We sell injection presses of 50 to 200 t, and want our own sprue picker to supply with them. It takes the sprue out of the open mould and drops it beside the press.

1. Volume: about 400 a year.
2. Carry 1 kg. The gripped sprue is about 8 mm thick and may lie 5 mm off line to either side. The picker must report whether it holds the sprue.
3. Vertical stroke 650 mm. Lowered, it must reach at least 450 mm below the platen's top; raised, clear that top by at least 100 mm.
4. Move at least 80 mm along the press axis, and pull the sprue free with 50 N at full depth.
5. Be in and out of the mould within 2 s.
6. Give the sprue a quarter turn and release it at least 800 mm from the pick line. The user chooses the side and how far out.
7. Mount on top of the fixed platen: M10 threads in two lines 126 mm apart, at 0, 56 and 86 mm along each line. At most 1,550 mm above the platen and 40 kg.
8. For mould changes, one person turns it a quarter turn aside without tools. It must return to the same place.
9. Supplies: air at 5.5 bar, 230 V mains. Press signals to EUROMAP 12. The mould must never be allowed to close on the picker.
10. On an emergency stop, or when air or power fails, a raised picker must not drop into the mould, and the sprue must stay held.
11. Three shifts, 2 million picks a year, in oil mist. Wear parts must be stock items.
12. Price to us: at most EUR 2,800.
13. We expect a machine builder with machining, sheet metal, welding and assembly, buying in mouldings, forgings, castings of all kinds, extrusions, gears, springs, coatings, electronics and automation parts.

## Design

**Heights first**

The wrist and gripper hang below the swing axis, with the jaw tips 366 mm under it when raised and 1,016 mm when lowered. To clear the platen by 100 mm the axis must stand at least 466 mm up; to reach 450 mm below the platen's top it may stand at most 566 mm up. I take 500 mm. The tips then rise to 134 mm above the platen's top and go down to 516 mm below it.

A single-stage arm puts the crown of its cable chain about 1,395 mm above the platen. A two-stage arm would save some 325 mm, but needs a second guide and a belt. The 1,550 mm limit doesn't ask for that.

**Air cylinders and a swinging arm**

Every movement runs between two fixed ends, so cylinders against adjustable stops do the work. Servo axes would add a motor and drive to each movement, which the EUR 2,800 price won't carry. To reach the side, a straight traverse needs 800 mm more guide and a beam to hold it; a swing needs one shaft in two bearings.

**A 50 N pull, one metre below its bearings**

The arm moves 100 mm along the press axis on two 16 mm hardened rods, 152 mm apart. The sprue pull makes 50 N × 1.016 m = 51 N m. On rods held only at the root, with the arm 246 mm out, that moment would tilt the arm by 0.009 rad and move the jaws about 9 mm. So an end plate and two extruded side members close the frame. The members are 52 mm high, and together about ten times as stiff in bending as the rods.

The carriage has two ball bushes on each rod. On the rod beside the kick stop there is room for a 37 mm spacing only; on the other they stand 101 mm apart and take about 88% of the moment. That is 51 × 0.88 / 0.101 = 0.44 kN on each, against 0.77 kN running capacity. A 20 mm cylinder pulls with 145 N.

**Dropping in fast and landing softly**

The arm is a hollow 40 × 25 mm aluminium extrusion with a size 15 profile rail, running through two blocks 92 mm apart. With 1 kg in the jaws about 5.7 kg moves, or 56 N. The 25 mm lift cylinder raises it with 226 N.

At 1.5 m/s the landing energy is 6.4 J, plus (270 + 56) N × 15 mm = 4.9 J from drive and weight. Over the absorber's 15 mm that makes about 0.75 kN in every cycle. The stroke stop's lug takes this on a root 10 mm thick, so the stop is 7075 with a 4 mm radius there. Clamped anywhere on the rail, it sets the stroke.

**Holding the arm out level**

The worst swing load is the arm level, run out, with 1 kg: about 30 N m, an estimate. A 40 mm cylinder pushes with 691 N on a 67 mm lever, giving 46 N m. A 32 mm one would give 30 N m, with nothing to spare.

Its pin is clamped in a curved slot in the swing lever. The slot is centred on the cylinder's anchor, so moving the pin changes the swing angle but not the home position. Past the slot's middle the arm swings to the other side; the home stop's bar is then turned end for end.

The shaft is a C45 tube, 50 mm outside and 36 mm inside. It has the metal of a solid 35 mm shaft and three times its bending stiffness. Its two 6010 bearings sit 109 mm apart and are lightly loaded: the swing cylinder puts 691 × 148 / 109 = 0.94 kN on the rear one, rated 22 kN.

**Wrist and jaws**

A compact cylinder pushes a rack on a 20-tooth, module 1 pinion. A quarter turn takes 15.7 mm, and 145 N × 10 mm = 1.45 N m before friction; 1 kg lying 100 mm off the wrist axis asks for 0.98 N m with the arm level.

In the gripper a 20 mm piston gives 173 N, less 32 N of return spring. Toggle links press each jaw tail 24 mm above its pivot; the tips bite 41 mm below it with about 52 N. The faces are parallel on an 8 mm sprue, and crossed grooves leave pointed teeth. Open, the jaws' tips leave about 6 mm on each side of the sprue. A closing spring would hold without air, but it would need the same 141 N, and the piston's rod side gives only 0.55 × 201 = 111 N to open against it. A magnet in the piston rod tells a sensor whether a sprue is held.

**Turning aside for the crane**

The head turns on a welded steel pedestal. One M16 ratchet lever clamps it, and a 12 mm index pin locks it at home, so the twist of a stopping arm doesn't rest on friction. The lever's nut is a flanged bush from below, pinned to the head; even with the lever right out, the head can't tip off.

**Castings, extrusions and sheet at 400 a year**

Head, carriage, frame root, end plate and swing lever are sand-cast A356-T6. The head milled from solid would start as an 11.5 kg block, mostly chips; permanent moulds are hard to pay back at 400 a year. The castings have 1.5° draft and 2.5 mm of machining stock, and paired bores are finished in one set-up.

The arm's extrusion has four screw channels, tapped directly at the ends. Guard and control box are laser-cut and bent, with no tooling. Most small brackets and clamps are milled 6061. Cylinders, bearings, bushes, rail, valves and absorbers are stock items. The guide rods and the swing cylinder's anchor pin wear too, and made to drawing they would miss the brief. So the rods are catalogue shafts, cut to 483 mm and tapped by their maker, and the pin is a stock one of 12 × 45 mm. It is bonded into a welded boss, and comes out when warmed.

**Air, leads and failing safely**

Air passes a filter-regulator and a soft-start dump valve to four valves with closed middles; the wrist shares the swing's. If only the supply failed, an energised grip valve would let the jaws' air flow back, and they would open. A pilot-operated check valve in their tube keeps it in. Pressure from the grip valve's other port opens it, and its button vents the jaws by hand, to free a sprue after a stop. Twelve tubes and leads cross to the carriage in one conduit. Five go on through the chain and down inside the arm.

On a stop, the valves trap the air in the cylinders and the dump valve vents the manifold. A spring pin then locks the raised arm. Its 20 N spring wins below 20 / 85 = 0.24 MPa, while the loaded arm sinks only below 56 / 412 = 0.14 MPa. "Mould may close" passes two relays in series, one fed directly by the arm-up or swing-out switch. Valve, supply and switch leads have different plug series, so no coil can bypass the stop circuit. Mains cores with single insulation pass within a few millimetres of 24 V leads, so each runs in an insulating sleeve from end to end, not drawn in the model.

**Building and servicing it**

The pedestal is welded and coated, then takes the head, valves and box. The kick frame is built on the bench with its carriage and slid into the head from the front; rear bearing, lock nut, lever and swing cylinder follow. Lift cylinder, arm, wrist, chain and gripper come last. One set screw, one tube and the grip sensor's screw release the gripper.

**Check against the brief**

- Stroke and heights: met, at 650 mm, 516 mm below and 134 mm above the platen's top. A runner that hangs more than 134 mm below the jaws still dips below that top as the arm swings.
- Payload: met on swing and lift forces, using estimated masses. The jaws' hold on it is to be tested: stopping 1 kg from 1.5 m/s in 15 mm takes 1.5² / (2 × 0.015) = 75 N, besides its weight. That is 0.8 of the jaws' 2 × 52 N, more than plain friction gives, so unless the teeth hold, the catalogue gripper must grip harder.
- Sprue position: to be tested. The open tips clear a sprue 5 mm off line by only 0.9 mm, and then push it sideways as they close. Reporting: not shown. On a sprue the piston stands 3.1 mm from open and 4 mm from shut empty; that the sensor switches off within 3.1 mm is to be tested, or the magnet's travel must grow.
- Axial travel: met, 100 mm. Pull: cylinder and bushes meet 50 N; the teeth's hold is to be tested, since 2 × 52 N must resist 50 N. A full stall at depth puts 1.3 to 1.5 kN on a bush rated 1.18 kN at rest, before friction, so a jam can mark the rods. Reducers must hold the kick's lines to 0.4 MPa, which leaves 1.1 kN at most and 106 N of pull; they aren't in the model yet.
- Time: to be tested. At the intended speeds, 2 × 0.43 + 2 × 0.25 + 0.1 = 1.5 s.
- Quarter turn: met with the load's centre within 100 mm of the wrist axis. Side reach: met at full stroke, 897 mm at 62° and 1,016 mm at 90°. One stop sets both depth and reach, so a 450 mm stroke gives only 720 mm at 62°. There the swing must be set to the full 90°, which puts the tips 366 + 450 = 816 mm out. A shallower pick needs a spacer under the foot to bring the stroke up to 450 mm, and that counts towards the height and the 40 kg. The other side needs a longer conduit, so each picker comes with conduit, tubes and leads of that length. The model draws them as short as the near side needs; whether their slack clears the frame there is to be tested.
- Mounting and height: met, about 1,395 mm. Mass: about 35 kg estimated, to be weighed.
- Mould change: turning is met, with a hand lever and an index knob. Return isn't shown: the play of pin and pivot lets the jaws come back 0.105 × 282 / 47 = 0.6 mm off the middle to either side, out of the 0.9 mm beside the sprue. The pin must fit closer, or the new gripper open wider. Turned aside, the valve guard and its screw heads still stand 61 mm ahead of the foot. They clear a mould hoisted along the platen's face only if the front threads lie over 75 mm behind it. The presses' seller has yet to tell us; if they don't, the guard must be made shallower. The clamp lever has no end stop.
- Supplies and press signals: met, with an adapter cable from the 15-pin socket to the standard EUROMAP 12 plug, which comes with each picker.
- Mould interlock: to be tested. Both relays rely on the same position switches, so the controller looks for each switch to go off as its movement leaves it. If one sticks, it holds back its own relay and stops the picker. The performance level this reaches is to be worked out to ISO 13849-1 before release.
- Guarding: missed. The arm has no guard of its own and must work inside the press's guarding. It drops the sprue beside the press, where that guarding ends, so the drop side needs a fence, its gate switch in series with the press's. Its size follows from the press and from the side and reach chosen, and who supplies it is to be agreed with the presses' seller. The model has neither this fence nor the catalogue gripper and actuator called for under Life, and mustn't be released until all are made.
- Failure: the raised arm is locked, with up to 20 mm of sag. A lowered arm and the gripped sprue rely on trapped air; how long it holds is to be tested. If only the air supply fails, the check valve keeps the jaws' air in.
- Life: to be tested. The bushes reach about 2.7 million strokes if the full pull lasted all 100 mm. The control box has no gaskets, so oil mist in it is to be tested too. Stock wear parts: missed for the gripper's own pieces and the wrist's rack, pinion and housing, which are made to drawing; bearings, bushes, rail, guide rods, cylinders, absorbers and the swing cylinder's anchor pin are stock. A catalogue sprue gripper and quarter-turn actuator must replace the pieces made to drawing; heights, reach, grip, sprue signal, turning torque, mass and price are then to be worked out again.
- Price: not costed; it must be added up against the EUR 2,800 before release. Cylinders against stops, the single-stage arm, sand castings and untooled sheet serve it.

design.py (build123d, millimetres) builds the pieces and their assembly, and ends with product, the parts list, where each made piece names the folder of its shop programs. Part 1 of 5:

FILE: design.py
"""Pneumatic swing-arm sprue picker, 650 mm stroke.

x runs along the kick rods toward the pedestal. In the swinging links y runs across the frame and z up the arm.
"""
import functools
import itertools
import math

from build123d import *


# Axes
SWING_Z, SWING_OUT, SWING_FULL = 500, 48, 90
PIVOT_X, PIVOT_Z, PIVOT_RANGE = 20, 240, (-1, 90)  # mould-change pivot; it runs past home, for the index pin to drop in
ARM_X, KICK, LIFT, WRIST_TURN, JAW_TURN = -262, 100, 650, 90, 14
DRAFT, STOCK, LEAD = 1.5, 2.5, 0.5  # sand castings' draft and machining stock; lead-in of bores
PITCH = {3: 0.5, 4: 0.7, 5: 0.8, 6: 1, 8: 1.25, 10: 1.5, 12: 1.75, 16: 2}
G18, G18_PITCH = 9.73, 0.907  # ISO 228 G1/8
PIN_PRESS = 0.02  # holes for pressed dowel pins are reamed so much under size

# Pedestal
FOOT_FRONT, FOOT_REAR, FOOT_W, FOOT_T, FOOT_CORNER = -106, 56, 150, 15, 30
FOOT_HOLES = [(x, y) for x in (-92, -36, -6) for y in (-63, 63)]  # M10 into the platen
COLUMN, COLUMN_WALL, COLUMN_R, PIVOT_PLATE_T = 100, 5, 12, 20
COLUMN_H = PIVOT_Z - PIVOT_PLATE_T - FOOT_T
PIVOT_D, PIVOT_UP, PIVOT_FLANGE, PIVOT_FLANGE_T = 26, 12, 36, 6
DOG_POINT, DOG_POINT_L, DOG_POINT_Z, DOG_THREAD_L = 4, 3, 6, 12  # ISO 4028 M6; it keeps the head on the pivot bush
CLAMP_SET, CLAMP_PULL = 60, 30  # the handle works between the head's rear flange and the index knob
STOP_PIN_D, STOP_PIN_R, STOP_PIN_ANGLE, STOP_GROOVE = 8, 40, 210, 6
INDEX_AT, INDEX_D, INDEX_THREAD, INDEX_PIN, INDEX_TRAVEL = (-14, 32), 20, 33, 12, 12  # the index plunger takes the twist when the arm stops
HOOK_T, HOOK_W, HOOK_H, HOOK_POST, HOOK_Z = 16, 46, 30, 16, 87
RATING_W, RATING_H, RATING_T, RATING_Z = 68, 62, 0.8, 69

# Head, from the pivot's face
HEAD_FRONT, HEAD_REAR, HEAD_HALF, HEAD_BASE, BARREL_R = -50, 75, 45, 20, 54
HEAD_FLANGE, HEAD_WEB, HEAD_WAIST = 12, 10, 27
AXIS_UP = SWING_Z - PIVOT_Z
MAIN_BORE, MAIN_OD, MAIN_W, MAIN_BALL = 50, 80, 16, 8.7  # bearing 6010
MAIN_GROOVE, MAIN_GROOVE_W, MAIN_CLIP = 83.5, 2.65, 2.5  # DIN 472
PAD_Y, PAD_LEVELS, PAD_H = -55, (10, 226), 14
BACK_SCREWS = [(-29, 226), (-18, 226), (41, 226), (-20, 10), (50, 10)]
GUARD_SCREWS = [(-28, 101), (34, 101), (34, 190)]
ANCHOR_SCREWS = [(y, z) for y in (-14, 14) for z in (36, 76)]
MANIFOLD_UP, MANIFOLD_H, MANIFOLD_T = 144, 58, 22
MANIFOLD_SCREWS = [(x, MANIFOLD_UP + z) for x in (HEAD_FRONT + 6, HEAD_REAR - 6) for z in (-24, 24)]
VALVE_X = [-6.5 + 19 * k for k in range(4)]  # lift, kick, grip, and swing with wrist

# Guard and control box
GUARD_T, GUARD_R, GUARD_NEAR, GUARD_FAR, GUARD_LOW, GUARD_TOP, GUARD_CORNER, GUARD_LIP = 2, 4, -59, 182, 4, 279, 34, 13
SHELF, SHELF_Y, SHELF_HOLE = 52, (122, 168), (29, 145)  # the conduit ends here
GUARD_SIDE, REGULATOR_X, REGULATOR_UP, REGULATOR_HOLES, GAUGE_D, GAUGE_DOWN = 120, -10, 130, 34, 32, 26
REGULATOR_W, AIR_AXIS, NIPPLE_L, DUMP_W, DUMP_HOLES = 42, (-26, -24), 5, 30, 18
DUMP_X = REGULATOR_X + REGULATOR_W / 2 + NIPPLE_L + DUMP_W / 2
BOX_X, BOX_Z, BOX_W, BOX_H, BOX_D, BOX_T, BOX_R = 15, 180, 104, 276, 40, 1.2, 6
BACK_T, BACK_W, BACK_H, BACK_FLANGE, FLANGE_TOP, TOP_R = 2, 101.6, 294, 32, 238, 1.2
COVER_SCREWS, COVER_SCREW_OUT, CLINCH_HOLE = (30, 124, 218), 20, 5.4
ROCKER_AT, ROCKER_CUT, LAMP_AT, LAMP_D, BUTTON_AT, BUTTON_D = (-18, 250), (22, 28.5), (23, 247), 8, (30, 188), 16
SOUNDER_AT, SOUNDER_HOLES, GRILLE_R, GRILLE_PITCH, GRILLE_SLOT = (-12, 190), 48, 23, 6.8, 2
SOCKET_X, SOCKET_D, SOCKET_OUT, SOCKET_UP = (-30, -2, 26), (13, 20, 16), 19, 4  # mains, press, pendant
SUPPLY_AT, SUPPLY_HOLES, FUSE_AT, FUSE_EAR, GROMMET_AT, GROMMET_D = (-8, 140), 55, (-14, 208), 10, (24, 222), 25
BOARD_AT, BOARD_W, BOARD_H, BOARD_T = (-1, 67), 92, 90, 1.6
COVER_EARTH = (38, 228)
EARTH_AT, TOOTHED_T = (-36, 190), 0.5  # toothed washers bite through the paint
BOARD_PLUGS = {"J1": (33, 39), "J2": (22, 39), "J3": (28, 30), "J4": (38, 30), "J5": (-15, -38), "J6": (24, -38), "J15": (11, 39),
               **{f"J{11 + k}": (11 * k - 32, 39) for k in range(4)}, **{f"J{21 + k}": (11 * k - 38, 30) for k in range(6)}}
BOARD_HOLES = [(x, y) for x in (-41, 41) for y in (-40, 40)]

# Swing drive
SHAFT_FRONT, SHAFT_BORE, SHAFT_COLLAR, LEVER_SEAT, LEVER_SEAT_X = -123, 36, 58, 48, 90
ROOT_SHRINK = 0.06  # at most 70 MPa in the frame root's hub
KEY_W, KEY_H, KEY_L, KEY_SUNK, KEY_X = 8, 7, 28, 4, (-95, 112)  # DIN 6885, of a small size for the hollow shaft's wall
LEVER_X, LEVER_T, LEVER_HUB_R, LEVER_BAR, LEVER_SLOT, LEVER_SPAN = 133, 12, 33, 38, 13, 19
LEVER_CAST, LEVER_TRACK = LEVER_T + 2, 26  # the washer has a milled track
LUG_OUT, LUG_Z, LUG_SEAT, LUG_SCREWS = 40, (-20, 16), 14, [(-32, 32), (-11, 32)]  # the lever's hub is slit, and pinches the shaft
CRANK, CRANK_D, ANCHOR, SWING_CYL_X, ANCHOR_T = (-68, -81), 12, (0, 140), 106, 8
SLOT_CENTRE = ANCHOR[1] - SWING_Z  # the slot curves about the anchor, so that setting the pin leaves home alone
SLOT_R = math.hypot(CRANK[0], CRANK[1] - SLOT_CENTRE)
EYE_W, EYE_PIN, BALL_W, BALL_D, ROD_END_H, ROD_END_THREAD = 20, 12, 16, 22.2, 50, 18
HOME_BAR_Z, HOME_BAR_H, HOME_BAR_T, HOME_SCREW_Y, POST = 209, 30, 10, 27, 25  # the swing's home stop
SWING_SPARE = 1  # the piston is still so far from its cap when the lever lies on that stop

# Round cylinders: bore, stroke, length, barrel, caps' diameter and length, nose's length, rod, its thread, shoulder to tip
SWING_CYL = (40, 110, 186, 42, 43, 24, 16, 16, 12, 54)
KICK_CYL = (20, 150, 215, 24, 25, 20, 17, 8, 8, 43)
LIFT_CYL = (25, LIFT, 714, 26.5, 30, 17, 22, 10, 10, 74)
NOSE, NOSE_PITCH, ROD_PITCH, EYE_BACK = 22, 1.5, 1.25, 14  # ISO 6432 nose and rod threads

# Kick frame
ROOT_X, ROOT_T, ROOT_HUB_R, ROOT_BOSS_R, FRAME_HALF, FRAME_H = -68, 48, 40, 31, 110, 52
END_X, END_LIP, END_T, END_BLOCK, END_GAP, END_STEP, ARCH_TOP, ARCH_UNDER = -605, 4, 11, 24, 34, 60, 46, 22
MEMBER_EDGE, MEMBER_CROWN, MEMBER_WALL, MEMBER_BACK = 15, 21, 2.5, 4
MEMBER_L = ROOT_X - END_X - END_LIP
MEMBER_SCREW_X, MEMBER_SCREW_Z = (-592, -108, -77), 17
SCALE_X, SCALE_STEP, SCALE_TICKS, TICK_W, TICK_DEEP = -516, 5, 81, 1, (0.9, 0.3)  # ticks as wide as the cutter
ROD_D, ROD_Y, ROD_FRONT, ROD_REAR, ROD_THREAD = 16, 76, -589, -106, 16
ROD_POSITION = 0.03  # tolerance on the place of each rod's seat and each bush's bore
BAR_X, BAR_T, BAR_HALF, BAR_H, BAR_SCREW_Y, SLIT = -445, 18, 106, 30, 95, 2
ABSORBER_D, ABSORBER_PITCH, ABSORBER_L, ABSORBER_CAP, ABSORBER_STROKE = 14, 1.5, 70, 8, 15
BAR_ABSORBER_Y, EAR_ABSORBER, KICK_STOP_T, KICK_STOP_W, KICK_STOP_SCREW = -28, (-72, -33), 16, 28, 15

# Carriage, from the arm's axis
BUSH_OD, BUSH_L, BOSS_R, BOSS_FRONT, KEEPER_R = 28, 37, 21, -60, 17
BUSH_SPAN = 101  # between the lower rod's two bushes, as far as one boring bar reaches: a 50 N pull on the lowered jaws puts 0.44 kN on each
WALL_FRONT, SEAT_X, SEAT_HALF, WALL_HALF_H, KICK_BOSS_X = -51, -38, 19, 68, -56
EAR_X, EAR_SEAT_D, NEAR_FACE, NEAR_PADS, WEB_Y, WEB_LOW, WEB_TOP, TOWER_TOP = 0, 22, -54, (24, -46), 62, -66, 50, 56
BLOCK_Z, BLOCK_HOLES, BLOCK_SCREW_X = 46, 26, -45.5
BLOCK_SCREWS = [(y * BLOCK_HOLES / 2, b * BLOCK_Z + z * BLOCK_HOLES / 2) for b in (-1, 1) for y in (-1, 1) for z in (-1, 1)]
LIFT_AT, UP_ABSORBER, DOWN_ABSORBER, DOWN_STOP_Z, BRACKET_T, BRACKET_STEP = (-10, 38), (22, 38), (6, -39), 100, 14, 8
RING_WINDOW_X, RING_WINDOW_Z = -4, (16, 35)  # opens the tower at the down absorber's setting ring
BRACKET_SCREWS, HOLDER_SCREWS, CONDUIT_AT, HOLDER_T = (-20, 8), (-28, -12), (-62, 54), 3
LOCK_AT, LOCK_STROKE, LOCK_PLATE_T = (2.5, -96), 5, 5
LOCK_SLOT_W, LOCK_SLOT = 7, (-1, 19.5)  # the pin still finds its slot when the arm has sunk by 20 mm
LOCK_PLATE_SCREWS = [(-6, -53), (16, -53)]
LOCK_SCREWS = [(LOCK_AT[0] + s * 3, LOCK_AT[1] - s * 9) for s in (-1, 1)]  # a two-hole short-stroke cylinder, not the ISO 21287 square
SUPPORT_T, SUPPORT_W, SUPPORT_Y, SUPPORT_FLANGE, SUPPORT_LOW, SUPPORT_KNEE, SUPPORT_TOP = 3, 48, -152, 20, 26, 121, 302
SUPPORT_SCREWS = [(-8, 42), (19, 42)]
SUPPORT_WINDOW, SUPPORT_WINDOW_Y, TIE_SLOT_Z = (18, 20), -129, 178

# Arm
BEAM_X, BEAM_T, BEAM_W, BEAM_LOW, BEAM_TOP, BEAM_WALL, BEAM_FACE = 2.5, 25, 40, -130, 760, 2.5, 5
BEAM_PORTS = [(BEAM_X + x, y) for x in (-8, 8) for y in (-15.5, 15.5)]
BEAM_LINE_X, BEAM_LINE_R = BEAM_X + 6, 0.6
TUBE_EXIT_Z, TUBE_EXIT_D = -104, 18
RAIL, RAIL_LOW, RAIL_SINK = 15, -123, 5.3
RAIL_X = BEAM_X - BEAM_T / 2
RAIL_HOLES = [-103 + 60 * k for k in range(15)]  # the top screw is sunk like the rest, for the stroke stop to pass
STOP_Z, STOP_T, STOP_STEP, STOP_HALF, STOP_FRONT, STOP_SLIT_END, STOP_SCREW_X = 542, 18, 8, 21, -50, -47, -31
LUG_Y, LUG_ROOT_R = -28, 4  # the step under the stop's lug and the radius in its root
CHAIN_W, CHAIN_H, CHAIN_PITCH, CHAIN_LINKS, CHAIN_STRAIGHT, CHAIN_KINK = 36, 18, 25, 33, 24, 20
CHAIN_RUN, CHAIN_LOW, CHAIN_FLANGE, CHAIN_SCREW_Z = SUPPORT_Y + SUPPORT_T + CHAIN_H / 2, 225, 4, 203
ARM_FOOT_T, HOUSING_SCREWS = 10, [(8, -27), (8, 27)]

# Wrist, from the underside of the arm's foot
WRIST_Z = BEAM_LOW - ARM_FOOT_T
HOUSING_T, HOUSING_W, HOUSING_H, HOUSING_FAR = 46, 68, 46, 28
MODULE, TEETH, BACKLASH, RACK, RACK_L, RACK_TEETH = 1, 20, 0.1, 10, 76, range(-7, 3)
PINION_R = MODULE * TEETH / 2
RACK_X, RACK_Z, RACK_END, RACK_PLAY = -PINION_R + MODULE - RACK / 2, -5.1, -66, 0.1
RACK_FLOOR, RACK_WINDOW, WINDOW_SILL, NUT_ROOM = RACK_Z - RACK / 2 - RACK_PLAY, (-24, 16), -6, 15
WRIST_BORE, WRIST_OD, WRIST_W, WRIST_SEATS = 12, 24, 6, (-43, -19)  # bearings 6901
WRIST_GROOVE, WRIST_GROOVE_W, WRIST_CLIP, WRIST_GROOVE_Z = 25.2, 1.3, 1.2, WRIST_SEATS[1] + WRIST_W + 0.1  # DIN 472
NECK, NECK_L, WRIST_CYL_L, WRIST_CYL_HOLES = 36, 40, 42, 25.5
NECK_SCREWS = [(0, -12.5), (12.5, -2)]
FEED_X, FEED_Y, FEED_Z = 10, -26, -22  # the gripper's air passes through the housing
SENSOR_X, SENSOR_Y, SENSOR_Z, SENSOR_HOLES = 26, -9, -47, 10.5
SENSOR_PLATE_T, SENSOR_PLATE_Z, SENSOR_PLATE_SCREWS = 2, (-45, -29), [(-3, -37), (9, -37)]
DOG_AT, DOG_GAP = (-7, 8), 1.5  # a screw's head on the gripper faces the sensor with the wrist at home

# Gripper, from the top of its body
GRIP_Z, GRIP_T, GRIP_W, GRIP_H, CLAMP_H, SHAFT_IN = -211, 28, 32, 67, 22, 15
GRIP_BORE, GRIP_DEEP, GRIP_ROD, SPIGOT, PISTON_TOP, PISTON_T, GRIP_PORT_Z = 20, 42, 12, 3, -10, 8, -6.5
SPRING_D, SPRING_WIRE, SPRING_COILS, SPRING_FREE, SPRING_L = 17, 1.4, 6, 40, GRIP_DEEP + PISTON_TOP - PISTON_T
CAP_SEAL_D, CAP_SEAL_DEEP = 25, 1.15  # O-ring 21 x 1.5
GRIP_MOUTH, GRIP_MOUTH_DEEP = 21, 9.5  # the piston's seal passes the port untouched
CAP_SCREWS = [(x, y) for x in (-10, 10) for y in (-12, 12)]
CHEEK_T, CHEEK_W, CHEEK_TOP, CHEEK_LOW, CHEEK_SCREW = 3, 37, -46, -121, (10.5, -53)
CHEEK_STEP = CHEEK_TOP + 0.3
CHEEK_PIN, CHEEK_DOWEL, CHEEK_STAY = 3, (9.5, -63.5), (14, -76)  # dowels place the cheeks on the body; stays tie them to each other
BODY_GROOVE_Y, BODY_GROOVE_Z, BODY_GROOVE_W, BODY_GROOVE_DEEP = -11.5, (-41, -14), 3, 1.5
JAW_PIVOT, JAW_TAIL, JAW_L, JAW_W, JAW_CORNER, PIVOT_PIN, LINK_PIN = (7, -111), 24, 44, 21.6, 4, 5, 4
LINK_L, LINK_W, LINK_T, FORK = 14, 8, 3, 6.4
GRIP_SENSOR_Z, SPRUE_D = -58, 8  # the jaws' faces are parallel on a sprue of this size
TOOTH_PITCH, TOOTH_DEEP = 5, 2.3
CROSS_VEES = [1 - JAW_L + k * TOOTH_PITCH for k in range(5)]
LONG_VEES = [(k - 1.5) * TOOTH_PITCH for k in range(4)]
MAGNET_D, MAGNET_T, MAGNET_SUNK, MAGNET_Z = 6, 3, 1, -46  # in the piston's rod, for the grip sensor


def polar(r, degrees):
    return r * math.cos(math.radians(degrees)), r * math.sin(math.radians(degrees))


def toggle_pin(shut):
    """Height of the piston's pin with the jaws turned shut by so many degrees."""
    up, out = polar(JAW_TAIL, shut)
    return JAW_PIVOT[1] + up + math.sqrt(LINK_L**2 - (JAW_PIVOT[0] + out) ** 2)


TOGGLE_Z = toggle_pin(0)
GRIP_STROKE = TOGGLE_Z - toggle_pin(JAW_TURN)
SHUT_UP, SHUT_OUT = polar(JAW_TAIL, JAW_TURN)  # a shut jaw's tail pin, from its pivot
X, Y, Z = Vector(1, 0, 0), Vector(0, 1, 0), Vector(0, 0, 1)
SIDES = (-1, 1)
CUT = Mode.SUBTRACT

# ---------------------------------------------------------------- features
_holes = []


def piece(build):
    """Builds a piece once, and keeps the table of its holes and threads with it."""
    @functools.cache
    def built(*sizes):
        _holes.append([])
        part = build(*sizes)
        part.holes = _holes.pop()
        return part
    return built


def on(point, out):
    return Plane(Vector(point), z_dir=out).location


def rod(d, start, way, length, mode=Mode.ADD):
    add(Solid.make_cylinder(d / 2, length, Plane(Vector(start), z_dir=way)), mode=mode)


def block(xs, ys, zs, mode=Mode.ADD):
    add(Solid.make_box(*(abs(b - a) for a, b in (xs, ys, zs)), Plane((min(xs), min(ys), min(zs)))), mode=mode)


def hexagon(flats, z, height, mode=Mode.ADD):
    with BuildSketch(Plane.XY.offset(z)) as outline:
        RegularPolygon(flats / 2, 6, major_radius=False)
    extrude(outline.sketch, height, mode=mode)


def turned(outline):
    """Revolves (diameter, z) points about z."""
    revolve(Face(Wire.make_polygon([(d / 2, 0, z) for d, z in outline])), Axis.Z)


def outline(points, radius=0):
    face = Face(Wire.make_polygon(points))
    face = face if face.normal_at().Z > 0 else Face(Wire.make_polygon(points[::-1]))
    return face.fillet_2d(radius, face.vertices()) if radius else face


def pad(xs, ys, r=4):
    return outline([(xs[0], ys[0]), (xs[1], ys[0]), (xs[1], ys[1]), (xs[0], ys[1])], r)


def drill(points, way, d, depth, kind="through", counterbore=None, **thread):
    """Holes from points along way. kind: through, blind (ends in the drill's point), sunk (countersunk), reamed, or seat (bored, with a lead-in)."""
    mouth = counterbore or thread and (thread["thread"], thread["long"])
    section = [(mouth[0], 0), mouth, (d, mouth[1])] if mouth else [(d + 2 * LEAD, 0), (d, LEAD)] if kind == "seat" else [(2 * d, 0), (d, d / 2)] if kind == "sunk" else [(d, 0)]
    section = (section[:2] if mouth and mouth[1] >= depth else section + [(d, depth)]) + [(0, depth + 0.3 * d * (kind == "blind")), (0, 0)]
    hole = Solid.revolve(Face(Wire.make_polygon([(d / 2, 0, z) for d, z in section])), 360, Axis.Z)
    add([on(point, way) * hole for point in points], mode=CUT, clean=False)
    _holes[-1] += [dict(at=Vector(point), way=way, d=d, depth=depth, kind=kind, counterbore=counterbore, **thread) for point in points]


def tap(points, way, d, depth, pitch=None, blind=False):
    """Tapped holes; a blind one is drilled three pitches past its thread."""
    pitch = pitch or PITCH[d]
    drill(points, way, round(d - pitch, 2), depth + 3 * pitch * blind, "blind" if blind else "through", thread=d, pitch=pitch, long=depth, male=False)


def stud(point, way, d, length, pitch=None):
    rod(d, point, way, length)
    _holes[-1].append(dict(at=Vector(point), way=way, kind="stud", thread=d, pitch=pitch or PITCH[d], long=length, male=True))


def drafted(sketch, *heights):
    """Draws a sketch on the parting out to each height, with the foundry's draft."""
    for height in heights:
        for face in sketch.faces():
            face = face if height > 0 else -face
            extrude(face, abs(height), taper=DRAFT)


# ---------------------------------------------------------------- pedestal
@piece
def make_foot():
    half, cut = FOOT_W / 2, FOOT_CORNER
    with BuildPart() as foot:
        extrude(outline([(FOOT_FRONT, -half), (FOOT_REAR - cut, -half), (FOOT_REAR, cut - half - 3), (FOOT_REAR, half - cut + 3), (FOOT_REAR - cut, half), (FOOT_FRONT, half)], 8), FOOT_T)
        rod(PIVOT_FLANGE + 4, (PIVOT_X, 0, 0), Z, FOOT_T, CUT)  # the pivot bush goes in through here
        drill([(x, y, FOOT_T) for x, y in FOOT_HOLES], -Z, 11, FOOT_T)
    return foot.part


@piece
def make_column():
    with BuildPart() as column:
        with BuildSketch():
            RectangleRounded(COLUMN, COLUMN, COLUMN_R)
            RectangleRounded(COLUMN - 2 * COLUMN_WALL, COLUMN - 2 * COLUMN_WALL, COLUMN_R - COLUMN_WALL, mode=CUT)
        extrude(amount=COLUMN_H)
    return column.part


@piece
def make_pivot_plate():
    with BuildPart() as plate:
        with BuildSketch():
            RectangleRounded(COLUMN, COLUMN, COLUMN_R)
        extrude(amount=-PIVOT_PLATE_T)
        with BuildSketch():  # the stop pin's groove
            with BuildLine(mode=Mode.PRIVATE):
                path = CenterArc((PIVOT_X, 0), STOP_PIN_R, STOP_PIN_ANGLE + PIVOT_RANGE[0] + 0.3, PIVOT_RANGE[1] - PIVOT_RANGE[0] - 0.6)
            SlotArc(path, STOP_PIN_D + 0.5)
        extrude(amount=-STOP_GROOVE, mode=CUT)
        drill([(PIVOT_X, 0, 0)], -Z, PIVOT_D, PIVOT_PLATE_T, "seat")
        drill([(*INDEX_AT, 0)], -Z, INDEX_PIN + 0.05, PIVOT_PLATE_T, "seat")
    return plate.part


@piece
def make_pendant_hook():
    post_y = (HOOK_W - HOOK_T) / 2
    with BuildPart() as hook:
        with BuildSketch():
            RectangleRounded(HOOK_T, HOOK_W, 2)
        extrude(amount=HOOK_H)
        rod(HOOK_T - 1, (0, post_y, HOOK_H), Z, HOOK_POST)
        drill([(0, post_y, HOOK_H + HOOK_POST)], -Z, 6, 16, "blind")
    return hook.part


@piece
def make_rating_plate():
    with BuildPart() as plate:
        with BuildSketch():
            RectangleRounded(RATING_W, RATING_H, 4)
        extrude(amount=RATING_T)
    return plate.part


def sleeve(bore, d, length, edge=0.3):
    return [(bore, 0), (d - 2 * edge, 0), (d, edge), (d, length - edge), (d - 2 * edge, length), (bore, length)]


PIVOT_LOW, PIVOT_TOP = -PIVOT_PLATE_T - PIVOT_FLANGE_T, PIVOT_UP - 0.5
PIVOT_BUSH = [(0, PIVOT_LOW), (PIVOT_FLANGE - 1, PIVOT_LOW), (PIVOT_FLANGE, PIVOT_LOW + LEAD), (PIVOT_FLANGE, -PIVOT_PLATE_T), (PIVOT_D - 0.05, -PIVOT_PLATE_T),
              (PIVOT_D - 0.05, PIVOT_TOP - LEAD), (PIVOT_D - 1, PIVOT_TOP), (0, PIVOT_TOP)]


@piece
def make_pivot_bush():
    """The clamp lever's nut, and the head's axle. It turns with the head, and its flange under the pivot plate holds the head down even with the lever screwed right out."""
    with BuildPart() as bush:
        turned(PIVOT_BUSH)
        tap([(0, 0, PIVOT_TOP)], -Z, 16, PIVOT_TOP - PIVOT_LOW)
        drill([(0, PIVOT_D / 2, DOG_POINT_Z)], -Y, DOG_POINT + 0.6, 7)
    return bush.part


# ---------------------------------------------------------------- head
@functools.cache
def head_casting():
    """An H-section upright under a barrel, parted on y = 0; the barrel is cored."""
    front, rear = HEAD_FRONT - STOCK - 1, HEAD_REAR + STOCK + 1
    left, right, roof = HEAD_FRONT + HEAD_FLANGE, HEAD_REAR - HEAD_FLANGE, AXIS_UP - BARREL_R - 2
    with BuildPart() as head:
        with BuildSketch(Plane.YZ.offset(front)):
            add(outline([(-HEAD_HALF, -STOCK - 1), (HEAD_HALF + STOCK, -STOCK - 1), (HEAD_HALF + STOCK, AXIS_UP), (-HEAD_HALF, AXIS_UP)]))
            with Locations((0, AXIS_UP)):
                Circle(BARREL_R)
        extrude(amount=rear - front)
        with BuildPart(mode=Mode.INTERSECT):
            drafted(Plane.XZ * outline([(front, -STOCK - 1), (rear, -STOCK - 1), (rear, AXIS_UP + 60), (front, AXIS_UP + 60)]), 60, -60)
        for side in SIDES:  # pockets, and a waist that gives the clamp lever room
            with BuildPart(mode=CUT):
                drafted(Plane.XZ.offset(side * 50) * outline([(left, HEAD_BASE), (right, HEAD_BASE), (right, roof), (left, roof)], 8), -side * (50 - HEAD_WEB / 2))
            waist = outline([(side * 50, HEAD_BASE + 2), (side * HEAD_WAIST, HEAD_BASE + 8), (side * HEAD_WAIST, 85), (side * 50, 108)])
            extrude(Plane.YZ.offset(right - 12) * waist, 40, mode=CUT)
        fillet([e for e in head.edges() if abs(abs(e.center().Y) - HEAD_WEB / 2) < 0.01], 4)
        with BuildPart(mode=CUT):  # windows for the clamp lever and the leads
            for low, high in ((HEAD_BASE + 2, 128), (148, 186)):
                for side in SIDES:
                    drafted(Plane.XZ.offset(side * 12) * outline([(-22, low), (50, low), (50, high), (-22, high)], 8), -side * 12)
        for z, end in zip(PAD_LEVELS, (66, 52)):  # pads for the control box
            drafted(Plane.XZ.offset(36) * outline([(-36, z - PAD_H / 2), (end, z - PAD_H / 2), (end, z + PAD_H / 2), (-36, z + PAD_H / 2)], 4), -PAD_Y + STOCK - 36)
            fillet([e for e in head.edges() if -40 < e.center().X < end + 1 and abs(e.center().Z - z) < PAD_H / 2 + 0.1 and -48 < e.bounding_box().min.Y and e.center().Y < 0.1 - HEAD_HALF], 2)
    return head.part


STOP_PIN_AT = Vector(PIVOT_X, 0) + Vector(*polar(STOP_PIN_R, STOP_PIN_ANGLE))
CLAMP_SEAT, CLAMP_SEAT_X, MANIFOLD_SEAT = HEAD_BASE - 3, (-39, 47), (MANIFOLD_UP - 40, MANIFOLD_UP + 40)
MAIN_CLIPS = (HEAD_FRONT + MAIN_W, HEAD_REAR - MAIN_W - MAIN_CLIP)
MAIN_GROOVES = (MAIN_CLIPS[0] + MAIN_CLIP - MAIN_GROOVE_W, MAIN_CLIPS[1])  # each bearing presses its ring on the groove's inner flank


def clamp_seat():
    """The milled seat of the clamp lever's washer and the index plunger's nut, seen along y."""
    return pad(CLAMP_SEAT_X, (CLAMP_SEAT, CLAMP_SEAT + 30), 11)


@piece
def make_head():
    with BuildPart() as head:
        add(head_casting())
        block((HEAD_FRONT, HEAD_REAR), (PAD_Y, 60), (0, 400), Mode.INTERSECT)
        block((-60, 90), (HEAD_HALF, 60), MANIFOLD_SEAT, CUT)
        extrude(Plane.XZ * clamp_seat(), 60, both=True, mode=CUT)
        drill([(HEAD_FRONT, 0, AXIS_UP)], X, MAIN_OD, HEAD_REAR - HEAD_FRONT, "seat")  # the outer rings slide in by hand
        for x in MAIN_GROOVES:
            rod(MAIN_GROOVE, (x, 0, AXIS_UP), X, MAIN_GROOVE_W, CUT)
        drill([(PIVOT_X, 0, 0)], Z, PIVOT_D, PIVOT_UP, "seat")
        drill([(PIVOT_X, HEAD_HALF + STOCK, DOG_POINT_Z)], -Y, 6.6, HEAD_HALF + STOCK - PIVOT_D / 2 - DOG_THREAD_L, "blind")
        tap([(PIVOT_X, PIVOT_D / 2 + DOG_THREAD_L, DOG_POINT_Z)], -Y, 6, DOG_THREAD_L + 1)
        drill([(PIVOT_X, 0, 0)], Z, 17, CLAMP_SEAT)
        drill([STOP_PIN_AT], Z, STOP_PIN_D - PIN_PRESS, CLAMP_SEAT, "reamed")
        tap([(*INDEX_AT, 0)], Z, INDEX_D, CLAMP_SEAT, 1.5)
        tap([(x, PAD_Y, z) for x, z in BACK_SCREWS], Y, 5, 10, blind=True)
        tap([(HEAD_FRONT, y, z) for y, z in GUARD_SCREWS], X, 5, HEAD_FLANGE + 1)
        tap([(HEAD_REAR, y, z) for y, z in ANCHOR_SCREWS], -X, 8, HEAD_FLANGE + 1.5)
        tap([(HEAD_REAR, s * HOME_SCREW_Y, HOME_BAR_Z) for s in SIDES], -X, 8, 18, blind=True)
        tap([(x, HEAD_HALF, z) for x, z in MANIFOLD_SCREWS], -Y, 5, 10, blind=True)
    return head.part


def bent_strip(points, t, r):
    """The section of a sheet t thick on the middle line through points, with inside radius r at square bends."""
    points = [Vector(p) for p in points]
    normals = [Z.cross((b - a).normalized()) * (t / 2) for a, b in zip(points, points[1:])]
    shifts = [normals[0], *(a + b for a, b in zip(normals, normals[1:])), normals[-1]]
    face = outline([p + s for p, s in zip(points, shifts)] + [p - s for p, s in zip(points, shifts)][::-1])
    for k in range(1, len(points) - 1):
        inward = shifts[k] * math.copysign(1, normals[k - 1].cross(normals[k]).Z)
        for corner, radius in ((points[k] + inward, r), (points[k] - inward, r + t)):
            face = face.fillet_2d(radius, [face.vertices().sort_by_distance(corner)[0]])
    return face


@piece
def make_valve_guard():
    t, near, far = GUARD_T, GUARD_NEAR + GUARD_T / 2, GUARD_FAR - GUARD_T / 2
    bend = GUARD_FAR - GUARD_R - t
    with BuildPart() as guard:
        extrude(Pos(0, 0, GUARD_LOW) * bent_strip([(GUARD_LIP - t, near), (-t / 2, near), (-t / 2, far), (GUARD_SIDE, far)], t, GUARD_R), GUARD_TOP - GUARD_LOW)
        corner = outline([(bend - GUARD_CORNER + 8, GUARD_LOW), (GUARD_FAR, GUARD_LOW), (GUARD_FAR, GUARD_LOW + GUARD_CORNER), (bend, GUARD_LOW + GUARD_CORNER)])
        extrude(Plane.YZ * corner, GUARD_SIDE, both=True, mode=CUT)
        block((-t, 0), (SHELF_Y[0] - 3, SHELF_Y[1] + 3), (GUARD_TOP - 9, GUARD_TOP), CUT)
        extrude(Plane.XZ.offset(-SHELF_Y[1]) * bent_strip([(-t / 2, GUARD_TOP - 12), (-t / 2, GUARD_TOP - t / 2), (SHELF, GUARD_TOP - t / 2)], t, GUARD_R), SHELF_Y[1] - SHELF_Y[0])
        drill([(*SHELF_HOLE, GUARD_TOP)], -Z, 25.3, t)
        with BuildSketch(Plane.YZ):  # notch for the swing shaft
            with Locations((0, AXIS_UP + 20)):
                SlotCenterToCenter(40, MAIN_OD + 4, rotation=90)
        extrude(amount=-t, mode=CUT)
        drill([(-t, y, z) for y, z in GUARD_SCREWS], X, 5.5, t)
        drill([(REGULATOR_X - HEAD_FRONT + s * REGULATOR_HOLES / 2, GUARD_FAR, REGULATOR_UP) for s in SIDES], -Y, 5.5, t)
        drill([(REGULATOR_X - HEAD_FRONT, GUARD_FAR, REGULATOR_UP - GAUGE_DOWN)], -Y, GAUGE_D + 2, t)
        drill([(DUMP_X - HEAD_FRONT + s * DUMP_HOLES / 2, GUARD_FAR, REGULATOR_UP + AIR_AXIS[1]) for s in SIDES], -Y, 5.5, t)
    return guard.part


@piece
def make_box_back():
    """Carries the electrics; a shelf below takes the sockets, and a flange at the rear the cover."""
    t, half, low = BACK_T, BACK_W / 2, SOCKET_UP
    with BuildPart() as back:
        extrude(Plane.XZ * outline([(-half + 0.3, low + 2 * t), (half - 3 * t, low + 2 * t), (half - 3 * t, low + 10), (half - 2 * t, low + 10), (half - 2 * t, FLANGE_TOP), (half - 3 * t, FLANGE_TOP), (half - 3 * t, BOX_H - 10), (half - 14, BOX_H - 10), (half - 14, BACK_H), (-half + 0.3, BACK_H)]), t)
        extrude(Pos(0, 0, low + 10) * bent_strip([(half - 10, -t / 2), (half - t / 2, -t / 2), (half - t / 2, -BACK_FLANGE)], t, t), FLANGE_TOP - low - 10)
        extrude(Plane.YZ.offset(-half + 0.3) * bent_strip([(-t / 2, low + 10), (-t / 2, low + t / 2), (-BACK_FLANGE - 2, low + t / 2)], t, t), BACK_W - 3 * t - 0.3)
        drill([(x - BOX_X, 0, z + PIVOT_Z - BOX_Z) for x, z in BACK_SCREWS], -Y, 5.5, t)
        drill([(SUPPLY_AT[0] + s * SUPPLY_HOLES / 2, 0, SUPPLY_AT[1]) for s in SIDES], -Y, 3.4, t)
        drill([(BOARD_AT[0] + x, 0, BOARD_AT[1] + z) for x, z in BOARD_HOLES], -Y, 4.2, t)
        drill([(EARTH_AT[0], 0, EARTH_AT[1])], -Y, 4.5, t)
        drill([(GROMMET_AT[0], 0, GROMMET_AT[1])], -Y, GROMMET_D, t)
        drill([(FUSE_AT[0], 0, FUSE_AT[1] - FUSE_EAR)], -Y, 3.4, t)
        for x, d in zip(SOCKET_X, SOCKET_D):
            drill([(x, -SOCKET_OUT, low)], Z, d + 0.2, t)
        drill([(half, -COVER_SCREW_OUT, z) for z in COVER_SCREWS], -X, CLINCH_HOLE, t)
    return back.part


@piece
def make_box_cover():
    t, side, face = BOX_T, (BOX_W - BOX_T) / 2, BOX_T / 2 - BOX_D
    flat = BOX_W / 2 - BOX_R - t - 0.5
    with BuildPart() as cover:
        extrude(bent_strip([(-side, 0), (-side, face), (side, face), (side, 0)], t, BOX_R), BOX_H - t - TOP_R)
        extrude(Plane.YZ * bent_strip([(face, BOX_H - 10), (face, BOX_H - t / 2), (-BACK_T - 0.3, BOX_H - t / 2)], t, TOP_R), flat, both=True)
        roof = [(s * x, y) for s in SIDES for x, y in [(flat, 4 - BOX_D), (flat + 5, 4 - BOX_D), (BOX_W / 2, 8 - BOX_D), (BOX_W / 2, -BACK_T - 0.3)][::s]]
        extrude(Pos(0, 0, BOX_H - t) * outline(roof), t)
        with BuildSketch(Plane.XZ.offset(BOX_D)):
            with Locations(ROCKER_AT):
                Rectangle(*ROCKER_CUT)
            with Locations(LAMP_AT):
                Circle(LAMP_D / 2 + 0.1)
            with Locations(BUTTON_AT):
                Circle(BUTTON_D / 2 + 0.1)
            with Locations(COVER_EARTH):
                Circle(2.25)
            with Locations(SOUNDER_AT):
                with GridLocations(SOUNDER_HOLES, SOUNDER_HOLES, 2, 2):
                    Circle(1.7)
                for k in range(-3, 4):
                    with Locations((0, k * GRILLE_PITCH)):
                        SlotOverall(round(2 * math.sqrt(GRILLE_R**2 - (k * GRILLE_PITCH) ** 2)), GRILLE_SLOT)
        extrude(amount=-t, mode=CUT)
        drill([(BOX_W / 2, -COVER_SCREW_OUT, z) for z in COVER_SCREWS], -X, 5, t)
    return cover.part


@piece
def make_control_board():
    with BuildPart() as board:
        with BuildSketch():
            Rectangle(BOARD_W, BOARD_H)
            with Locations(*BOARD_HOLES):
                Circle(1.6, mode=CUT)
        extrude(amount=BOARD_T)
    return board.part


# ---------------------------------------------------------------- swing drive
@piece
def make_anchor_plate():  # hangs from the head behind the column
    y, z = ANCHOR[0], ANCHOR[1] - PIVOT_Z
    with BuildPart() as plate:
        extrude(Plane.YZ * outline([(s * a, b) for s in SIDES for a, b in [(18, z - 15), (28, -20), (28, 92)][::s]], 6), ANCHOR_T)
        drill([(ANCHOR_T, *p) for p in ANCHOR_SCREWS], -X, 9, ANCHOR_T, "sunk")
        drill([(ANCHOR_T, y, z)], -X, 12, ANCHOR_T)
    return plate.part


EYE_FROM = SWING_CYL_X - EYE_W / 2 - HEAD_REAR - 0.1
CLIP_AT, CLIP_GROOVE, CLIP_W = EYE_FROM + EYE_W + 0.3, 9, 1.15  # DIN 6799
ANCHOR_PIN_L = 45
ANCHOR_PIN_FROM = CLIP_AT + 4 - ANCHOR_PIN_L
ANCHOR_PIN = [(0, ANCHOR_PIN_FROM), (EYE_PIN - 1, ANCHOR_PIN_FROM), (EYE_PIN - 0.04, ANCHOR_PIN_FROM + 0.5), (EYE_PIN - 0.04, CLIP_AT + 3.5), (EYE_PIN - 1, CLIP_AT + 4), (0, CLIP_AT + 4)]
ANCHOR_BOSS = sleeve(EYE_PIN, 20, EYE_FROM - ANCHOR_T)


@piece
def make_anchor_boss():
    with BuildPart() as boss:
        turned(ANCHOR_BOSS)
    return boss.part


@piece
def make_anchor_pin():
    with BuildPart() as pin:
        turned(ANCHOR_PIN)
        rod(12, (0, 0, CLIP_AT), Z, CLIP_W, CUT)
        rod(CLIP_GROOVE, (0, 0, CLIP_AT), Z, CLIP_W)
    return pin.part


SWING_SHAFT = [
    (SHAFT_BORE, SHAFT_FRONT), (MAIN_BORE - 1, SHAFT_FRONT), (MAIN_BORE + ROOT_SHRINK, SHAFT_FRONT + 1.5), (MAIN_BORE + ROOT_SHRINK, ROOT_X), (SHAFT_COLLAR, ROOT_X), (SHAFT_COLLAR, HEAD_FRONT),
    (MAIN_BORE + 0.01, HEAD_FRONT), (MAIN_BORE + 0.01, HEAD_FRONT + MAIN_W), (MAIN_BORE - 0.02, HEAD_FRONT + MAIN_W + 2), (MAIN_BORE - 0.02, LEVER_SEAT_X - 0.5), (MAIN_BORE - 1, LEVER_SEAT_X),
    (LEVER_SEAT - 0.02, LEVER_SEAT_X), (LEVER_SEAT - 0.02, LEVER_X - 1), (LEVER_SEAT - 2, LEVER_X), (SHAFT_BORE, LEVER_X)]
KEY_FLOORS = (MAIN_BORE / 2 - KEY_SUNK, LEVER_SEAT / 2 - KEY_SUNK)
KEYWAY_TOPS = [floor + KEY_H + 0.3 for floor in KEY_FLOORS]


@piece
def make_swing_shaft():
    """Hollow, along z. The front bearing is pressed on; the lock nut, M50 x 1.5, slides the rear one up until the end play is gone."""
    with BuildPart() as shaft:
        turned(SWING_SHAFT)
        for z, floor in zip(KEY_X, KEY_FLOORS):
            with BuildSketch(Plane.XZ.offset(-floor)):
                with Locations((0, z)):
                    SlotOverall(KEY_L, KEY_W, rotation=90)
            extrude(amount=-KEY_H, mode=CUT)
    _holes[-1].append(dict(at=Vector(0, 0, LEVER_SEAT_X), way=-Z, kind="stud", thread=MAIN_BORE, pitch=1.5, long=LEVER_SEAT_X - HEAD_REAR + 2, male=True))
    return shaft.part


def lever_slot(width):
    with BuildSketch() as slot:
        with BuildLine(mode=Mode.PRIVATE):
            path = CenterArc((0, SLOT_CENTRE), SLOT_R, 90 - LEVER_SPAN, 2 * LEVER_SPAN)
        SlotArc(path, width)
    return slot.sketch


def cast_hole(bore, front):
    """A hub's bore as the sand leaves it, from its front to its back on x = 0."""
    extrude(Face(Wire.make_circle(bore / 2 - STOCK, Plane.YZ.offset(front - STOCK))), 2 * STOCK - front, taper=DRAFT, mode=CUT)


@functools.cache
def lever_casting():
    parting = Plane.YZ.offset(STOCK)
    with BuildPart() as lever:
        with BuildSketch(mode=Mode.PRIVATE) as hub:
            Circle(LEVER_HUB_R)
            add(pad((0, LUG_OUT), LUG_Z))
            fillet(hub.vertices().filter_by(lambda v: 20 < v.X < LEVER_HUB_R - 1), 4)
        with BuildSketch(mode=Mode.PRIVATE) as plate:
            with BuildLine():
                edges = [ThreePointArc((s * 24, -4), (s * 48, -41), (s * 84, -67)) for s in SIDES]
                Line(edges[0] @ 0, edges[1] @ 0)
                Line(edges[0] @ 1, edges[1] @ 1)
            make_face()
            add(lever_slot(LEVER_BAR))
        drafted(parting * plate.sketch, -LEVER_CAST - STOCK)
        with BuildPart(mode=CUT):
            drafted(Plane.YZ.offset(-LEVER_CAST) * outline([(-17, -36), (-33, -55), (33, -55), (17, -36)], 4), LEVER_CAST + STOCK)
        fillet(lever.faces().sort_by(Axis.X)[0].edges(), 2.5)
        drafted(parting * hub.sketch, LEVER_SEAT_X - LEVER_X - 2 * STOCK)
        fillet(lever.edges().filter_by(lambda e: abs(e.center().X + LEVER_CAST) < 0.01 and math.hypot(e.center().Y, e.center().Z) < LEVER_HUB_R), 2)
        cast_hole(LEVER_SEAT, LEVER_SEAT_X - LEVER_X)
    return lever.part


@piece
def make_swing_lever():
    hub = LEVER_SEAT_X - LEVER_X
    with BuildPart() as lever:
        add(lever_casting())
        block((hub, 0), (-150, 150), (-150, 50), Mode.INTERSECT)
        extrude(Plane.YZ * lever_slot(LEVER_SLOT), 20, both=True, mode=CUT)
        extrude(Plane.YZ.offset(-LEVER_T) * lever_slot(LEVER_TRACK), 5, dir=-X, mode=CUT)
        drill([(hub, 0, 0)], X, LEVER_SEAT, -hub, "seat")
        block((hub, 0), (-KEY_W / 2, KEY_W / 2), (0, KEYWAY_TOPS[1]), CUT)
        block((hub, 0), (0, LUG_OUT), (-SLIT / 2, SLIT / 2), CUT)
        drill([(*p, LUG_SEAT + 8) for p in LUG_SCREWS], -Z, 6.6, LUG_SEAT + 8 - SLIT / 2, "blind", counterbore=(11, 8))
        tap([(*p, -SLIT / 2) for p in LUG_SCREWS], -Z, 6, 12, blind=True)
    return lever.part


CRANK_WASHER_T = 2.5  # ISO 7089 M12
CRANK_SPACER = sleeve(CRANK_D + 0.5, 17, LEVER_X - LEVER_T - SWING_CYL_X - BALL_W / 2 - CRANK_WASHER_T)


@piece
def make_crank_spacer():
    with BuildPart() as spacer:
        turned(CRANK_SPACER)
    return spacer.part


# The home absorber lies on the path of the lever's round end, so that it takes no side load
LEVER_END = Vector(LEVER_X - LEVER_CAST / 2, *polar(SLOT_R, 90 - LEVER_SPAN)) + Z * SLOT_CENTRE
HOME_WAY = X.cross(LEVER_END).normalized()
POST_Y = LEVER_END.Y + (HOME_BAR_Z - AXIS_UP - LEVER_END.Z) * HOME_WAY.Y / HOME_WAY.Z
POST_HOLE = LEVER_END.X - HEAD_REAR - HOME_BAR_T
HOME_BAR_HOLES = (-HOME_SCREW_Y, HOME_SCREW_Y, POST_Y)


@piece
def make_home_bar():  # it is turned end for end when the arm is set to swing the other way
    with BuildPart() as bar:
        extrude(Plane.YZ * pad((-HOME_SCREW_Y - 11, POST_Y + 17), (-HOME_BAR_H / 2, HOME_BAR_H / 2)), HOME_BAR_T)
        drill([(HOME_BAR_T, y, 0) for y in HOME_BAR_HOLES], -X, 8.4, HOME_BAR_T)
    return bar.part


@piece
def make_home_post():
    with BuildPart() as post:
        extrude(pad((0, POST_HOLE + 14), (-POST / 2, POST / 2), 1), POST / 2, both=True)
        tap([(POST_HOLE, 0, POST / 2)], -Z, ABSORBER_D, POST, ABSORBER_PITCH)
        tap([(0, 0, 0)], X, 8, 18, blind=True)
    return post.part


# ---------------------------------------------------------------- kick frame
@functools.cache
def root_casting():
    with BuildPart() as root:
        with BuildSketch(Plane.YZ.offset(STOCK), mode=Mode.PRIVATE) as bar:
            Rectangle(2 * (FRAME_HALF + STOCK + 1), FRAME_H + 1)
            Circle(ROOT_HUB_R)
            fillet(bar.vertices().filter_by(lambda v: 10 < abs(v.X) < ROOT_HUB_R), 20)
        drafted(bar.sketch, -ROOT_T - STOCK)
        with BuildSketch(Plane.YZ.offset(-ROOT_T), mode=Mode.PRIVATE) as boss:
            Circle(ROOT_BOSS_R)
        drafted(boss.sketch, SHAFT_FRONT - ROOT_X + ROOT_T - STOCK)
        fillet(root.edges().filter_by(GeomType.CIRCLE).filter_by(lambda e: abs(e.radius - ROOT_BOSS_R) < 0.01), 3)
        cast_hole(MAIN_BORE, SHAFT_FRONT - ROOT_X)
    return root.part


ROOT_SCREW_X = ROD_REAR + 14


@piece
def make_frame_root():
    front = SHAFT_FRONT - ROOT_X
    with BuildPart() as root:
        add(root_casting())
        block((front, 0), (-FRAME_HALF, FRAME_HALF), (-50, 50), Mode.INTERSECT)
        drill([(front, 0, 0)], X, MAIN_BORE, -front, "seat")
        block((front, 0), (-KEY_W / 2, KEY_W / 2), (0, KEYWAY_TOPS[0]), CUT)
        tap([(KEY_X[0] - ROOT_X, 0, ROOT_HUB_R)], -Z, 6, 13)
        for s in SIDES:
            drill([(-ROOT_T, s * ROD_Y, 0)], X, ROD_D, ROD_REAR - ROOT_X + ROOT_T, "seat")
            drill([(0, s * ROD_Y, 0)], -X, 9, ROOT_X - ROD_REAR, counterbore=(15, ROOT_X - ROOT_SCREW_X))
            tap([(x - ROOT_X, s * FRAME_HALF, z * MEMBER_SCREW_Z) for x in MEMBER_SCREW_X[1:] for z in SIDES], Y * -s, 6, 14, blind=True)
    return root.part


@functools.cache
def end_plate_casting():
    half, edge, crown = FRAME_H / 2, FRAME_HALF + MEMBER_EDGE, FRAME_HALF + MEMBER_CROWN
    with BuildPart() as plate:
        with BuildSketch(Plane.YZ.offset(-STOCK), mode=Mode.PRIVATE) as face:
            with BuildLine():
                for s in SIDES:
                    Polyline((s * END_GAP, 13), (s * END_GAP, -half), (s * edge, -half))
                    ThreePointArc((s * edge, -half), (s * crown, 0), (s * edge, half))
                    Line((s * edge, half), (s * ARCH_TOP, half))
                ThreePointArc((-ARCH_TOP, half), (0, ARCH_TOP), (ARCH_TOP, half))
                ThreePointArc((-END_GAP, 13), (0, ARCH_UNDER), (END_GAP, 13))
            make_face()
            fillet(face.vertices(), 3)
        drafted(face.sketch, END_BLOCK + STOCK)
        relief = outline([(END_T, 3 - END_STEP), (END_T, END_STEP - 3), (END_BLOCK + 10, END_STEP + 2), (END_BLOCK + 10, -END_STEP - 2)], 4)
        extrude(relief, 60, both=True, mode=CUT)
        for s in SIDES:
            step = outline([(END_LIP + STOCK, s * (FRAME_HALF + STOCK + 1)), (END_LIP + STOCK, s * 150), (END_BLOCK + 10, s * 150), (END_BLOCK + 10, s * (FRAME_HALF + STOCK))], 3)
            extrude(step, 60, both=True, mode=CUT)
    return plate.part


END_SCREW_X = ROD_FRONT - 7

@piece
def make_end_plate():
    with BuildPart() as plate:
        add(end_plate_casting())
        block((-5, 0), (-150, 150), (-60, 60), CUT)
        for s in SIDES:
            block((END_LIP, 40), (s * FRAME_HALF, s * 150), (-40, 40), CUT)
            drill([(END_BLOCK, s * ROD_Y, 0)], -X, ROD_D, END_X + END_BLOCK - ROD_FRONT, "seat")
            drill([(0, s * ROD_Y, 0)], X, 9, ROD_FRONT - END_X, counterbore=(15, END_SCREW_X - END_X))
            tap([(MEMBER_SCREW_X[0] - END_X, s * FRAME_HALF, z * MEMBER_SCREW_Z) for z in SIDES], Y * -s, 6, 14, blind=True)
    return plate.part


def member_section():
    """A hollow D with its flat back on y = 0 and its crown toward -y."""
    with BuildSketch() as section:
        for back, wall, mode in ((0, 0, Mode.ADD), (MEMBER_BACK, MEMBER_WALL, CUT)):
            half, edge = FRAME_H / 2 - wall, MEMBER_EDGE - 0.6 * wall
            with BuildSketch(mode=mode) as shape:
                with BuildLine():
                    Polyline((-edge, -half), (-back, -half), (-back, half), (-edge, half))
                    ThreePointArc((-edge, half), (wall - MEMBER_CROWN, 0), (-edge, -half))
                make_face()
                fillet(shape.vertices(), 0.8 if wall else 1.5)
    return section.sketch


@piece
def make_side_member(scale=False):
    start = END_X + END_LIP
    with BuildPart() as member:
        extrude(Plane.YZ * member_section(), MEMBER_L, dir=X)
        drill([(x - start, -MEMBER_CROWN, s * MEMBER_SCREW_Z) for x in MEMBER_SCREW_X for s in SIDES], Y, 6.6, MEMBER_CROWN, counterbore=(11, MEMBER_CROWN - MEMBER_BACK))
        if scale:
            with BuildSketch():  # a deeper tick is a longer one on the crown
                for k in range(SCALE_TICKS):
                    with Locations((SCALE_X - start + k * SCALE_STEP, -MEMBER_CROWN)):
                        Rectangle(TICK_W, 2 * TICK_DEEP[k % 10 > 0])
            extrude(amount=15, both=True, mode=CUT)
    return member.part


def make_scale_member():
    return make_side_member(True)


GUIDE_ROD = sleeve(0, ROD_D - 0.02, ROD_REAR - ROD_FRONT, 1)


@piece
def make_guide_rod():
    with BuildPart() as bar:
        turned(GUIDE_ROD)
        tap([(0, 0, 0)], Z, 8, ROD_THREAD, blind=True)
        tap([(0, 0, ROD_REAR - ROD_FRONT)], -Z, 8, ROD_THREAD, blind=True)
    return bar.part


def pinch(points, way, d, width):
    """A clamp screw's hole across a slit in the middle of width: clear up to the slit, tapped beyond."""
    near = (width + SLIT) / 2
    drill(points, way, {6: 6.6, 8: 8.4}[d], near - SLIT / 2, "blind")
    tap([Vector(p) + way * near for p in points], way, d, width - near)


def bar_outline():
    return pad((-BAR_HALF, BAR_HALF), (-BAR_H / 2, BAR_H / 2), 2)


@piece
def make_cross_bar():
    with BuildPart() as bar:
        extrude(Plane.YZ * bar_outline(), BAR_T)
        tap([(0, 0, 0)], X, NOSE, BAR_T, NOSE_PITCH)
        tap([(0, BAR_ABSORBER_Y, 0)], X, ABSORBER_D, BAR_T, ABSORBER_PITCH)
        for s in SIDES:
            drill([(0, s * ROD_Y, 0)], X, ROD_D, BAR_T, "seat")
            block((0, BAR_T), (s * ROD_Y, s * BAR_HALF), (-SLIT / 2, SLIT / 2), CUT)
            pinch([(BAR_T / 2, s * BAR_SCREW_Y, BAR_H / 2)], -Z, 6, BAR_H)
    return bar.part


def kick_stop_outline():
    return pad((-KICK_STOP_W / 2, KICK_STOP_W / 2), (-42, 24))


@piece
def make_kick_stop():
    with BuildPart() as stop:
        extrude(Plane.YZ * kick_stop_outline(), KICK_STOP_T)
        drill([(0, 0, 0)], X, ROD_D, KICK_STOP_T, "seat")
        block((0, KICK_STOP_T), (-SLIT / 2, SLIT / 2), (0, 24), CUT)
        pinch([(KICK_STOP_T / 2, -KICK_STOP_W / 2, KICK_STOP_SCREW)], Y, 6, KICK_STOP_W)
    return stop.part


# ---------------------------------------------------------------- carriage
BUSHES = ((-ROD_Y, BUSH_L), (-ROD_Y, 0), (ROD_Y, 0), (ROD_Y, BUSH_SPAN))  # on the upper rod the kick stop leaves room for a short boss only
BOSSES = [(y, BOSS_FRONT + back + BUSH_L) for y, back in BUSHES if back]
BOSS_FACES = [(rear, y, 2 * BOSS_R + 2) for y, rear in BOSSES]
KEEPERS = [(Vector(x, y, s * KEEPER_R), way) for y, rear in BOSSES for x, way in ((BOSS_FRONT, X), (rear, -X)) for s in SIDES]


def ring_window():
    """Seen along x."""
    return pad((DOWN_ABSORBER[1] - 25, DOWN_ABSORBER[1] + 22), RING_WINDOW_Z, 6.5)


@functools.cache
def carriage_casting():
    """A front wall for the rail blocks between two bush bosses, with a tower and a web beside the arm; parted on z = 0."""
    with BuildPart() as carriage:
        drafted(pad((WALL_FRONT - 1, SEAT_X + STOCK + 1), (-ROD_Y, ROD_Y)), WALL_HALF_H, -WALL_HALF_H)
        wall = [(21, 80), (30, 36), (50, 16), (80, 14), (80, -14), (46, -16), (26, -34), (21, -80), (-21, -80), (-28, -40), (-54, -16), (-80, -14), (-80, 14), (-56, 18), (-40, 44), (-21, 80)]
        extrude(Plane.YZ * outline(wall, 6), 80, both=True, mode=Mode.INTERSECT)
        for y, d, front, rear in [(y, 2 * BOSS_R, BOSS_FRONT, rear) for y, rear in BOSSES] + [(0, 26, KICK_BOSS_X, SEAT_X - 5)]:
            with BuildPart():
                rod(d, (front - 5, y, 0), X, rear - front + 10)
                with BuildPart(mode=Mode.INTERSECT):
                    drafted(pad((front - STOCK, rear + STOCK), (y - 30, y + 30)), 30, -30)
        drafted(pad((-44, 10), (-66, -30)), 13, -13)  # bridge
        drafted(pad((-15, 27), (NEAR_FACE - STOCK - 1, -24)), TOWER_TOP + STOCK, -62)  # tower for the down absorber
        drafted(pad((EAR_X - STOCK - 0.5, BOSSES[0][1] + STOCK + 0.5), (-86, -50)), -45)  # ear for the kick absorber
        drafted(pad((-44, 26), (WEB_Y - 8, WEB_Y + 8)), WEB_TOP + STOCK, WEB_LOW - STOCK)  # web for the lift bracket
    return carriage.part


@piece
def make_carriage():
    with BuildPart() as carriage:
        add(carriage_casting())
        block((-70, BOSS_FRONT), (-110, 110), (-30, 30), CUT)
        block((-70, KICK_BOSS_X), (-20, 20), (-20, 20), CUT)
        block((SEAT_X, 0), (-SEAT_HALF, SEAT_HALF), (-80, 80), CUT)
        for x, y, d in BOSS_FACES:
            rod(d, (x, y, 0), X, 60, CUT)
        rod(EAR_SEAT_D, (EAR_X, *EAR_ABSORBER), -X, 10, CUT)
        block((-20, 30), (-60, -20), (TOWER_TOP, 70), CUT)
        block((-50, 30), (50, 75), (WEB_TOP, 60), CUT)
        block((-50, 30), (50, 75), (WEB_LOW, -90), CUT)
        for z, end in zip(NEAR_PADS, (70, -70)):
            block((-20, 30), (NEAR_FACE, -60), (z, end), CUT)
        extrude(Plane.YZ.offset(RING_WINDOW_X) * ring_window(), 40, mode=CUT)
        for y, rear in BOSSES:
            drill([(BOSS_FRONT, y, 0)], X, BUSH_OD, rear - BOSS_FRONT, "seat")
        for point, way in KEEPERS:
            tap([point], way, 4, 8, blind=True)
        drill([(WALL_FRONT - 1, y, z) for y, z in BLOCK_SCREWS], X, 4.5, SEAT_X - WALL_FRONT + 1, counterbore=(8, BLOCK_SCREW_X - WALL_FRONT + 1))
        tap([(KICK_BOSS_X, 0, 0)], X, 8, SEAT_X - KICK_BOSS_X)
        tap([(EAR_X, *EAR_ABSORBER)], X, ABSORBER_D, 17, ABSORBER_PITCH)
        tap([(*DOWN_ABSORBER, TOWER_TOP)], -Z, ABSORBER_D, TOWER_TOP - RING_WINDOW_Z[1], ABSORBER_PITCH)
        tap([(x, WEB_Y, WEB_LOW) for x in BRACKET_SCREWS], Z, 6, 14, blind=True)
        tap([(x, WEB_Y, WEB_TOP) for x in HOLDER_SCREWS], -Z, 5, 10, blind=True)
        tap([(x, NEAR_FACE, z) for x, z in SUPPORT_SCREWS + LOCK_PLATE_SCREWS], Y, 5, 10, blind=True)
    return carriage.part


BUSH_SPACER = sleeve(22, BUSH_OD - 0.2, BUSH_SPAN - BUSH_L)


@piece
def make_bush_spacer():
    with BuildPart() as spacer:
        turned(BUSH_SPACER)
    return spacer.part


def lift_seat():
    """The step on which the lift cylinder stands."""
    x, y = LIFT_AT
    return pad((x - 26, x + 17), (y - 24, y + 16), 7)
